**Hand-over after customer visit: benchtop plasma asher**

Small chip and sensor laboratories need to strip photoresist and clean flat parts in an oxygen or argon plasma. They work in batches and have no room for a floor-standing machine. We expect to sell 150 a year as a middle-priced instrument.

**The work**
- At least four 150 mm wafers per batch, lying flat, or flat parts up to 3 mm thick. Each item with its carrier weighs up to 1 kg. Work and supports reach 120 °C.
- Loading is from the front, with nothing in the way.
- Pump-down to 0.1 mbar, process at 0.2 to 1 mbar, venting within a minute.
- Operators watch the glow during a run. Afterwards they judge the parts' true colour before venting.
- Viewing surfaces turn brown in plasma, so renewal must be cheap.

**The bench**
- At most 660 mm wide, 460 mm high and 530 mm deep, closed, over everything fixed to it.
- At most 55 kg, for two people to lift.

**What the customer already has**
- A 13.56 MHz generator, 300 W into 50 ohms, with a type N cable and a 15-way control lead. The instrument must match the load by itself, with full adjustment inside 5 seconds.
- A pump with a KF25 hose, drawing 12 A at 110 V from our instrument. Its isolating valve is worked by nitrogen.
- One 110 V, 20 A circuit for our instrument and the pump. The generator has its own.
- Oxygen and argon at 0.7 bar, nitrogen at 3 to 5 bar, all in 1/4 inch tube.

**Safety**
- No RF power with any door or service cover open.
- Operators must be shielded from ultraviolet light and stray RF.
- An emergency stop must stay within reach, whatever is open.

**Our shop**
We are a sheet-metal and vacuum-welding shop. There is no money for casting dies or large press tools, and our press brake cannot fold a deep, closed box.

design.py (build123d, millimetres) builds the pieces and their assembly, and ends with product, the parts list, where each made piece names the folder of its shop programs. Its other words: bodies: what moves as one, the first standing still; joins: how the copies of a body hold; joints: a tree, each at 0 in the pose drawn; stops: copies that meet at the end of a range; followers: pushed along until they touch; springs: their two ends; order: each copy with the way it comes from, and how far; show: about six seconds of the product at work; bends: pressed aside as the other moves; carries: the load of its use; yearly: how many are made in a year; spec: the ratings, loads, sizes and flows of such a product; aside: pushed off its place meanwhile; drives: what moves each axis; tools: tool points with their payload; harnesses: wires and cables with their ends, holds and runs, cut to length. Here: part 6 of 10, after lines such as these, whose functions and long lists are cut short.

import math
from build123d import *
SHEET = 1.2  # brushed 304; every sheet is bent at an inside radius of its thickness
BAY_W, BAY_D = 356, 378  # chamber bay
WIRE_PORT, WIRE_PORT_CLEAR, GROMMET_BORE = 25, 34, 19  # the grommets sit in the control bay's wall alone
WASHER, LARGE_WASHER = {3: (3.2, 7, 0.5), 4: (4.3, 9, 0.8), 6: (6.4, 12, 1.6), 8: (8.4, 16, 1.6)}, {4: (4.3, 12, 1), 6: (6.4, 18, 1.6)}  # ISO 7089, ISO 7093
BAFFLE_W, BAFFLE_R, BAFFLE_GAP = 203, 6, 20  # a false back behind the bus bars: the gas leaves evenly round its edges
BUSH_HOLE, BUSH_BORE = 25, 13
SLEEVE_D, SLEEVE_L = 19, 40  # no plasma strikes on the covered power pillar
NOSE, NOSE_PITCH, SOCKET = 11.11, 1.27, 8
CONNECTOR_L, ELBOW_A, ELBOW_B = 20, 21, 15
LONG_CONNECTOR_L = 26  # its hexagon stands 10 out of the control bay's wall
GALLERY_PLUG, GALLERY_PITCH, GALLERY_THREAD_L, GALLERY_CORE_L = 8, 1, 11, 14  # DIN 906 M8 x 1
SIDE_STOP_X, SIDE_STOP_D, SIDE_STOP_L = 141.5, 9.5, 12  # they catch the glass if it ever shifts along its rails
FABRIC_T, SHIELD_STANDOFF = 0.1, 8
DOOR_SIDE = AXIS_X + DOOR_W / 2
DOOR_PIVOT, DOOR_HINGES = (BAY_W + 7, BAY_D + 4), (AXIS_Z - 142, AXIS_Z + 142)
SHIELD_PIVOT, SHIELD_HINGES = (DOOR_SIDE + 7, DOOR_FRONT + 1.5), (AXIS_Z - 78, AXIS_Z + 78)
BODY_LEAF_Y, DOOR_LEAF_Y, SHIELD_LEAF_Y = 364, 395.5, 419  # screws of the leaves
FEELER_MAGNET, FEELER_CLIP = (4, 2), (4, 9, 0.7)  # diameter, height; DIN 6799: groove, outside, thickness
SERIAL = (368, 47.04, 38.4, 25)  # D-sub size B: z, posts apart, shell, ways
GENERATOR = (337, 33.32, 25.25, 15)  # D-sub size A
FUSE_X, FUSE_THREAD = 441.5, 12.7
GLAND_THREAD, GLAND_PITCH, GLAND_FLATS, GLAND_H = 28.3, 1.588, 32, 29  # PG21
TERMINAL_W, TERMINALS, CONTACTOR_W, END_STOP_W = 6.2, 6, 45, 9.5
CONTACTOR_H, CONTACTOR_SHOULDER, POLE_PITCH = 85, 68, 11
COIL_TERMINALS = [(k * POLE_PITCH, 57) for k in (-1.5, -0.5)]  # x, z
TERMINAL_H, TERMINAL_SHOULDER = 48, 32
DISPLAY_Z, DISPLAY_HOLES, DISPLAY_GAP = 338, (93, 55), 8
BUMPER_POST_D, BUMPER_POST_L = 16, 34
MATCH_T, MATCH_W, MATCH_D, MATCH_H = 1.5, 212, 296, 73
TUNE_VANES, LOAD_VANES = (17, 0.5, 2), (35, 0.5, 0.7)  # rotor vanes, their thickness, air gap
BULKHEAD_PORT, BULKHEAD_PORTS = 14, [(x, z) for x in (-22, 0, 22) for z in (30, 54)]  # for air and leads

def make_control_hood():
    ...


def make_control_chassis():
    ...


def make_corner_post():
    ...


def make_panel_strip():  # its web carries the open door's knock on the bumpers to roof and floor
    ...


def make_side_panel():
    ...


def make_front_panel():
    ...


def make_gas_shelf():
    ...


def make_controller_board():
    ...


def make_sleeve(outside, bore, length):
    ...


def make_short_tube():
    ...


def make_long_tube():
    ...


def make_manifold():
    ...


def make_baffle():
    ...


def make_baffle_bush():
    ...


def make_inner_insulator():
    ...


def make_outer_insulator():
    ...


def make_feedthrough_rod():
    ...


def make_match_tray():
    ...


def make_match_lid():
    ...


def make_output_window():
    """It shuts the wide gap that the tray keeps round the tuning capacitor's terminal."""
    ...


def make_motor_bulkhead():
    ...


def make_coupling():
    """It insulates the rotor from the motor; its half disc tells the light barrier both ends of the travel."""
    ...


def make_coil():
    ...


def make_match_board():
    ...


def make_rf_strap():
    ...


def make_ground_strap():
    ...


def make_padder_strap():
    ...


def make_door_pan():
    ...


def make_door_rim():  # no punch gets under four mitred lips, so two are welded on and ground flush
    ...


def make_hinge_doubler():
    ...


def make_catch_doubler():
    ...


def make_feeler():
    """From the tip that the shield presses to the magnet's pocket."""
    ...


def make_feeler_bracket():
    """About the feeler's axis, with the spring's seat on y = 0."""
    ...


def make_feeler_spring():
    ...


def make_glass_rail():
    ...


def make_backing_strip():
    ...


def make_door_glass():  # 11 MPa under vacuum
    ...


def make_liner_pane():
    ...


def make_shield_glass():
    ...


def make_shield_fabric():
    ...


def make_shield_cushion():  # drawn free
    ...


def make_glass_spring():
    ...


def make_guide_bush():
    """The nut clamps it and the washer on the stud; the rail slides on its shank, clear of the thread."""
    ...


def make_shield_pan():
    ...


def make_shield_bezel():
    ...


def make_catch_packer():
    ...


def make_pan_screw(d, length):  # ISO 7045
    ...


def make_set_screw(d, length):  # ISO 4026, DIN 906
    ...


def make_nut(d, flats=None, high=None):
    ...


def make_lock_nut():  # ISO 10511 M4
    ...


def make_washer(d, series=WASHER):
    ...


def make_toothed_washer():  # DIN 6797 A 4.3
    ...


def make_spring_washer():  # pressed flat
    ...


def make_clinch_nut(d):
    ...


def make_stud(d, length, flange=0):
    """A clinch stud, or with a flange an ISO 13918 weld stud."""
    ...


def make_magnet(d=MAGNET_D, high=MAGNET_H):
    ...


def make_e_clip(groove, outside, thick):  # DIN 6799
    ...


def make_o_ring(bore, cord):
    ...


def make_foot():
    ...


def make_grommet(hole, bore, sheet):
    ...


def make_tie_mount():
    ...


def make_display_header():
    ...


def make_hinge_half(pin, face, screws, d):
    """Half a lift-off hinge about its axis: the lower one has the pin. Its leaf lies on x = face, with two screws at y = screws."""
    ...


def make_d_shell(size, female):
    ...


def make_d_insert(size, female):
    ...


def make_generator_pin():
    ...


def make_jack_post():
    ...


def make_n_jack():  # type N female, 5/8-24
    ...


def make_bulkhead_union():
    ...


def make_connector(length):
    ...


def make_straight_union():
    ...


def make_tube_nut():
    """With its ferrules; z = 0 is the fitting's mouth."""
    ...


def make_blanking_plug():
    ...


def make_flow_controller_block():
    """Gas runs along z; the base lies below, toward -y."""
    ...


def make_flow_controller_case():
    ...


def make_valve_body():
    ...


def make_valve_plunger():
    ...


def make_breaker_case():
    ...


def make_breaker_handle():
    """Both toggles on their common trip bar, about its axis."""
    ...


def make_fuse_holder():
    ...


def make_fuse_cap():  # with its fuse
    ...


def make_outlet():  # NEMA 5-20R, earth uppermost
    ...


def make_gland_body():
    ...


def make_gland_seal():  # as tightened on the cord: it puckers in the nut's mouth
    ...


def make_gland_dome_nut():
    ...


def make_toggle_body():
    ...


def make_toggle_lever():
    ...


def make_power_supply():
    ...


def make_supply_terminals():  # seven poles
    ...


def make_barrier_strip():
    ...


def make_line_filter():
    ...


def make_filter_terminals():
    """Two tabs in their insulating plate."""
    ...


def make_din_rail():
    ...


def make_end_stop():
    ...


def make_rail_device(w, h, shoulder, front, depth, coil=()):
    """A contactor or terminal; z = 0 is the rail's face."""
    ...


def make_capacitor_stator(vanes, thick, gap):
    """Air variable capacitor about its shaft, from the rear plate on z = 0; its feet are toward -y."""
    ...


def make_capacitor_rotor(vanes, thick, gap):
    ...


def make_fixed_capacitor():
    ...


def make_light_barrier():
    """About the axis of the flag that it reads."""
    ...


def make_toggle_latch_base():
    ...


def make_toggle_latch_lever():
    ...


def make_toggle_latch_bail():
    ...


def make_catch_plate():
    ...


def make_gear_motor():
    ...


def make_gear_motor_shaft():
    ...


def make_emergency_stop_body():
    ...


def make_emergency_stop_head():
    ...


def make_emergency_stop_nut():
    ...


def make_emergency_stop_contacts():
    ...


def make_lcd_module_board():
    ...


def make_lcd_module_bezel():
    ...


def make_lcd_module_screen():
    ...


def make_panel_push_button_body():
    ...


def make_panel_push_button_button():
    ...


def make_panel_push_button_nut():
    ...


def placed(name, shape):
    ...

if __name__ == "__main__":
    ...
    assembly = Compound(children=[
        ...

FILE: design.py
        *placed("Pillar sleeve", make_sleeve(SLEEVE_D, BUSH_BORE, SLEEVE_L)),  # Pillar sleeve
        *placed("Baffle", make_baffle()),  # Baffle
        *placed("Baffle bush", make_baffle_bush()),  # Baffle bush
        *placed("Baffle screw", make_pan_screw(4, 10)),  # Baffle screw
        *placed("Bar spacer", make_sleeve(8, 4.3, BAFFLE_GAP)),  # Bar spacer
        *placed("Bar screw", make_pan_screw(4, 12)),  # Bar screw
        *placed("Ground bar screw", make_pan_screw(4, 35)),  # Ground bar screw
        *placed("Inner insulator", make_inner_insulator()),  # Inner insulator
        *placed("Outer insulator", make_outer_insulator()),  # Outer insulator
        *placed("Feedthrough rod", make_feedthrough_rod()),  # Feedthrough rod
        *placed("Wall O-ring", make_o_ring(22, 2.5)),  # Wall O-ring
        *placed("Rod O-ring", make_o_ring(9, 2)),  # Rod O-ring
        *placed("Match tray", make_match_tray()),  # Match tray
        *placed("Match lid", make_match_lid()),  # Match lid
        *placed("Output window", make_output_window()),  # Output window
        *placed("Motor bulkhead", make_motor_bulkhead()),  # Motor bulkhead
        *placed("Coupling", make_coupling()),  # Coupling
        *placed("Coil", make_coil()),  # Coil
        *placed("RF strap", make_rf_strap()),  # RF strap
        *placed("Ground strap", make_ground_strap()),  # Ground strap
        *placed("Padder strap", make_padder_strap()),  # Padder strap
        *placed("Match board", make_match_board()),  # Match board
        *placed("Capacitor stator", make_capacitor_stator(*TUNE_VANES)),  # Capacitor stator
        *placed("Capacitor rotor", make_capacitor_rotor(*TUNE_VANES)),  # Capacitor rotor
        *placed("Load capacitor stator", make_capacitor_stator(*LOAD_VANES)),  # Load capacitor stator
        *placed("Load capacitor rotor", make_capacitor_rotor(*LOAD_VANES)),  # Load capacitor rotor
        *placed("Fixed capacitor", make_fixed_capacitor()),  # Fixed capacitor
        *placed("Padder screw", make_pan_screw(4, 6)),  # Padder screw
        *placed("Gear motor", make_gear_motor()),  # Gear motor
        *placed("Gear motor shaft", make_gear_motor_shaft()),  # Gear motor shaft
        *placed("Light barrier", make_light_barrier()),  # Light barrier
        *placed("Motor screw", make_pan_screw(3, 4)),  # Motor screw
        *placed("Barrier screw", make_pan_screw(3, 8)),  # Barrier screw
        *placed("Barrier nut", make_clinch_nut(3)),  # Barrier nut
        *placed("Coupling screw", make_set_screw(3, 6)),  # Coupling screw
        *placed("Tray stud", make_stud(4, 10)),  # Tray stud
        *placed("Capacitor nut", make_nut(4)),  # Capacitor nut
        *placed("Bulkhead nut", make_lock_nut()),  # Bulkhead nut
        *placed("Base stud", make_stud(4, 10)),  # Base stud
        *placed("Base nut", make_lock_nut()),  # Base nut
        *placed("Return nut", make_clinch_nut(4)),  # Return nut
        *placed("Return screw", make_pan_screw(4, 6)),  # Return screw
        *placed("Lid nut", make_clinch_nut(3)),  # Lid nut
        *placed("Lid screw", make_pan_screw(3, 6)),  # Lid screw
        *placed("Output screw", make_pan_screw(3, 8)),  # Output screw
        *placed("Output washer", make_washer(3)),  # Output washer
        *placed("Output nut", make_nut(3)),  # Output nut
        *placed("Match standoff", make_sleeve(4.2, 3, 10)),  # Match standoff
        *placed("Match board screw", make_pan_screw(3, 6)),  # Match board screw
        *placed("Tray grommet", make_grommet(WIRE_PORT, GROMMET_BORE, MATCH_T)),  # Tray grommet
        *placed("Bulkhead grommet", make_grommet(BULKHEAD_PORT, 10, MATCH_T)),  # Bulkhead grommet
        *placed("Ground stud", make_stud(6, 16, 7.5)),  # Ground stud
        *placed("Ground washer", make_washer(8)),  # Ground washer
        *placed("Strap washer", make_washer(6)),  # Strap washer
        *placed("Strap spring washer", make_spring_washer()),  # Strap spring washer
        *placed("Strap nut", make_nut(6)),  # Strap nut
        *placed("Door pan", make_door_pan()),  # Door pan
        *placed("Door rim", make_door_rim()),  # Door rim
        *placed("Hinge doubler", make_hinge_doubler()),  # Hinge doubler
        *placed("Catch doubler", make_catch_doubler()),  # Catch doubler
        *placed("Glass rail", make_glass_rail()),  # Glass rail
        *placed("Backing strip", make_backing_strip()),  # Backing strip
        *placed("Door glass", make_door_glass()),  # Door glass
        *placed("Liner pane", make_liner_pane()),  # Liner pane
        *placed("Glass spring", make_glass_spring()),  # Glass spring
        *placed("Feeler", make_feeler()),  # Feeler
        *placed("Feeler bracket", make_feeler_bracket()),  # Feeler bracket
        *placed("Feeler spring", make_feeler_spring()),  # Feeler spring
        *placed("Feeler clip", make_e_clip(*FEELER_CLIP)),  # Feeler clip
        *placed("Shield switch magnet", make_magnet(*FEELER_MAGNET)),  # Shield switch magnet
        *placed("Guide bush", make_guide_bush()),  # Guide bush
        *placed("Catch packer", make_catch_packer()),  # Catch packer
        *placed("Door stud", make_stud(4, 20, 5.5)),  # Door stud
        *placed("Glass stop", make_sleeve(SIDE_STOP_D, 4.2, SIDE_STOP_L)),  # Glass stop
        *placed("Door washer", make_washer(4, LARGE_WASHER)),  # Door washer
        *placed("Glass stop washer", make_washer(4)),  # Glass stop washer
        *placed("Door lock nut", make_lock_nut()),  # Door lock nut
        *placed("Door nut", make_clinch_nut(4)),  # Door nut
        *placed("Door hinge pin leaf", make_hinge_half(True, BAY_W - DOOR_PIVOT[0], BODY_LEAF_Y - DOOR_PIVOT[1], 4)),  # Door hinge pin leaf
        *placed("Door hinge socket leaf", make_hinge_half(False, DOOR_SIDE - DOOR_PIVOT[0], DOOR_LEAF_Y - DOOR_PIVOT[1], 4)),  # Door hinge socket leaf
        *placed("Shield hinge pin leaf", make_hinge_half(True, DOOR_SIDE - SHIELD_PIVOT[0], DOOR_LEAF_Y - SHIELD_PIVOT[1], 3)),  # Shield hinge pin leaf
        *placed("Shield hinge socket leaf", make_hinge_half(False, DOOR_SIDE - SHIELD_PIVOT[0], SHIELD_LEAF_Y - SHIELD_PIVOT[1], 3)),  # Shield hinge socket leaf
        *placed("Body hinge screw", make_pan_screw(4, 10)),  # Body hinge screw
        *placed("Door hinge screw", make_pan_screw(4, 10)),  # Door hinge screw
        *placed("Pin leaf screw", make_pan_screw(3, 8)),  # Pin leaf screw
        *placed("Pin leaf nut", make_clinch_nut(3)),  # Pin leaf nut
        *placed("Socket leaf screw", make_pan_screw(3, 6)),  # Socket leaf screw
        *placed("Socket leaf nut", make_clinch_nut(3)),  # Socket leaf nut
        *placed("Shield pan", make_shield_pan()),  # Shield pan
        *placed("Shield fabric", make_shield_fabric()),  # Shield fabric
        *placed("Shield glass", make_shield_glass()),  # Shield glass
        *placed("Shield cushion", make_shield_cushion()),  # Shield cushion
        *placed("Shield bezel", make_shield_bezel()),  # Shield bezel
        *placed("Shield standoff", make_sleeve(4.2, 3, SHIELD_STANDOFF)),  # Shield standoff
        *placed("Bezel screw", make_pan_screw(3, 6)),  # Bezel screw
        *placed("Door catch magnet", make_magnet()),  # Door catch magnet
        *placed("Shield catch magnet", make_magnet()),  # Shield catch magnet
        *placed("Latch base", make_toggle_latch_base()),  # Latch base
        *placed("Latch lever", make_toggle_latch_lever()),  # Latch lever
        *placed("Latch bail", make_toggle_latch_bail()),  # Latch bail
        *placed("Catch plate", make_catch_plate()),  # Catch plate
        *placed("Latch screw", make_pan_screw(4, 8)),  # Latch screw
        *placed("Catch screw", make_pan_screw(4, 12)),  # Catch screw
        *placed("Control hood", make_control_hood()),  # Control hood
        *placed("Control chassis", make_control_chassis()),  # Control chassis
        *placed("Corner post", make_corner_post()),  # Corner post
        *placed("Panel strip", make_panel_strip()),  # Panel strip
        *placed("Side panel", make_side_panel()),  # Side panel
        *placed("Front panel", make_front_panel()),  # Front panel
        *placed("Controller board", make_controller_board()),  # Controller board
        *placed("Controller standoff", make_sleeve(4.2, 3, 10)),  # Controller standoff
        *placed("Controller screw", make_pan_screw(3, 6)),  # Controller screw
        *placed("Strip nut", make_clinch_nut(3)),  # Strip nut
        *placed("Front screw", make_pan_screw(3, 8)),  # Front screw
        *placed("Floor stud", make_stud(4, 8)),  # Floor stud
        *placed("Floor nut", make_nut(4)),  # Floor nut
        *placed("Earth stud", make_stud(4, 8)),  # Earth stud
        *placed("Panel earth stud", make_stud(4, 8, 5.5)),  # Panel earth stud
        *placed("Earth washer", make_toothed_washer()),  # Earth washer
        *placed("Earth nut", make_nut(4)),  # Earth nut
        *placed("Wall grommet", make_grommet(WIRE_PORT, GROMMET_BORE, SHEET)),  # Wall grommet
        *placed("Tie mount", make_tie_mount()),  # Tie mount
        *placed("Serial socket", make_d_shell(SERIAL, True)),  # Serial socket
        *placed("Serial insert", make_d_insert(SERIAL, True)),  # Serial insert
        *placed("Generator plug", make_d_shell(GENERATOR, False)),  # Generator plug
        *placed("Generator insert", make_d_insert(GENERATOR, False)),  # Generator insert
        *placed("Generator pin", make_generator_pin()),  # Generator pin
        *placed("Jack post", make_jack_post()),  # Jack post
        *placed("RF jack", make_n_jack()),  # RF jack
        *placed("Jack screw", make_pan_screw(3, 6)),  # Jack screw
        *placed("Breaker", make_breaker_case()),  # Breaker
        *placed("Breaker handle", make_breaker_handle()),  # Breaker handle
        *placed("Fuse holder", make_fuse_holder()),  # Fuse holder
        *placed("Fuse cap", make_fuse_cap()),  # Fuse cap
        *placed("Fuse holder nut", make_nut(FUSE_THREAD, 16, 3)),  # Fuse holder nut
        *placed("Pump outlet", make_outlet()),  # Pump outlet
        *placed("Power screw", make_pan_screw(3.5, 6.35)),  # Power screw
        *placed("Gland body", make_gland_body()),  # Gland body
        *placed("Gland seal", make_gland_seal()),  # Gland seal
        *placed("Gland dome nut", make_gland_dome_nut()),  # Gland dome nut
        *placed("Gland locknut", make_nut(GLAND_THREAD, 35, 6)),  # Gland locknut
        *placed("Power supply", make_power_supply()),  # Power supply
        *placed("Supply terminals", make_supply_terminals()),  # Supply terminals
        *placed("Supply screw", make_pan_screw(3, 6)),  # Supply screw
        *placed("Terminal strip", make_barrier_strip()),  # Terminal strip
        *placed("Terminal strip screw", make_pan_screw(3, 12)),  # Terminal strip screw
        *placed("Terminal strip nut", make_nut(3)),  # Terminal strip nut
        *placed("Line filter", make_line_filter()),  # Line filter
        *placed("Filter terminals", make_filter_terminals()),  # Filter terminals
        *placed("DIN rail", make_din_rail()),  # DIN rail
        *placed("Contactor", make_rail_device(CONTACTOR_W, CONTACTOR_H, CONTACTOR_SHOULDER, 51, 97, COIL_TERMINALS)),  # Contactor
        *placed("Rail terminal", make_rail_device(TERMINAL_W, TERMINAL_H, TERMINAL_SHOULDER, 33, 42)),  # Rail terminal
        *placed("End stop", make_end_stop()),  # End stop
        *placed("Display board", make_lcd_module_board()),  # Display board
        *placed("Display bezel", make_lcd_module_bezel()),  # Display bezel
        *placed("Display screen", make_lcd_module_screen()),  # Display screen
        *placed("Display header", make_display_header()),  # Display header
        *placed("Display spacer", make_nut(2.5, 4.5, DISPLAY_GAP)),  # Display spacer
        *placed("Display front screw", make_pan_screw(2.5, 6)),  # Display front screw
        *placed("Display rear screw", make_pan_screw(2.5, 5)),  # Display rear screw
        *placed("Key body", make_panel_push_button_body()),  # Key body
        *placed("Key button", make_panel_push_button_button()),  # Key button
        *placed("Key nut", make_panel_push_button_nut()),  # Key nut
        *placed("Toggle body", make_toggle_body()),  # Toggle body
        *placed("Toggle lever", make_toggle_lever()),  # Toggle lever
        *placed("Toggle nut", make_nut(6, 10, 3)),  # Toggle nut
        *placed("Stop button body", make_emergency_stop_body()),  # Stop button body
        *placed("Stop button head", make_emergency_stop_head()),  # Stop button head
        *placed("Stop button nut", make_emergency_stop_nut()),  # Stop button nut
        *placed("Stop button contacts", make_emergency_stop_contacts()),  # Stop button contacts
        *placed("Door bumper", make_foot()),  # Door bumper
        *placed("Bumper post", make_sleeve(BUMPER_POST_D, 4, BUMPER_POST_L)),  # Bumper post
        *placed("Bumper screw", make_pan_screw(4, 12)),  # Bumper screw
        *placed("Gas shelf", make_gas_shelf()),  # Gas shelf
        *placed("Manifold", make_manifold()),  # Manifold
        *placed("Short tube", make_short_tube()),  # Short tube

        *placed("Long tube", make_long_tube()),  # Long tube
        *placed("Gallery plug", make_set_screw(GALLERY_PLUG, 8)),  # Gallery plug
        *placed("Bulkhead union", make_bulkhead_union()),  # Bulkhead union
        *placed("Union locknut", make_nut(NOSE, 15.9, 4)),  # Union locknut
        *placed("Blanking plug", make_blanking_plug()),  # Blanking plug
        *placed("Connector", make_connector(CONNECTOR_L)),  # Connector
        *placed("Long connector", make_connector(LONG_CONNECTOR_L)),  # Long connector
        *placed("Bay union", make_straight_union()),  # Bay union
        *placed("Tube nut", make_tube_nut()),  # Tube nut
        *placed("Flow controller block", make_flow_controller_block()),  # Flow controller block
        *placed("Flow controller case", make_flow_controller_case()),  # Flow controller case
        *placed("Gas valve", make_valve_body()),  # Gas valve
        *placed("Gas valve plunger", make_valve_plunger()),  # Gas valve plunger
        *placed("Pilot valve", make_valve_body()),  # Pilot valve
        *placed("Pilot valve plunger", make_valve_plunger()),  # Pilot valve plunger
        *placed("Valve O-ring", make_o_ring(20, 1.5)),  # Valve O-ring
        *placed("Gas shelf stud", make_stud(4, 10)),  # Gas shelf stud
        *placed("Gas shelf nut", make_nut(4)),  # Gas shelf nut
        *placed("Gas shelf screw", make_pan_screw(4, 6)),  # Gas shelf screw
        *placed("Gas shelf insert", make_clinch_nut(4)),  # Gas shelf insert
        *placed("Manifold nut", make_clinch_nut(4)),  # Manifold nut
        *placed("Manifold screw", make_pan_screw(4, 35)),  # Manifold screw
        *placed("Flow controller screw", make_pan_screw(4, 6)),  # Flow controller screw
    ])
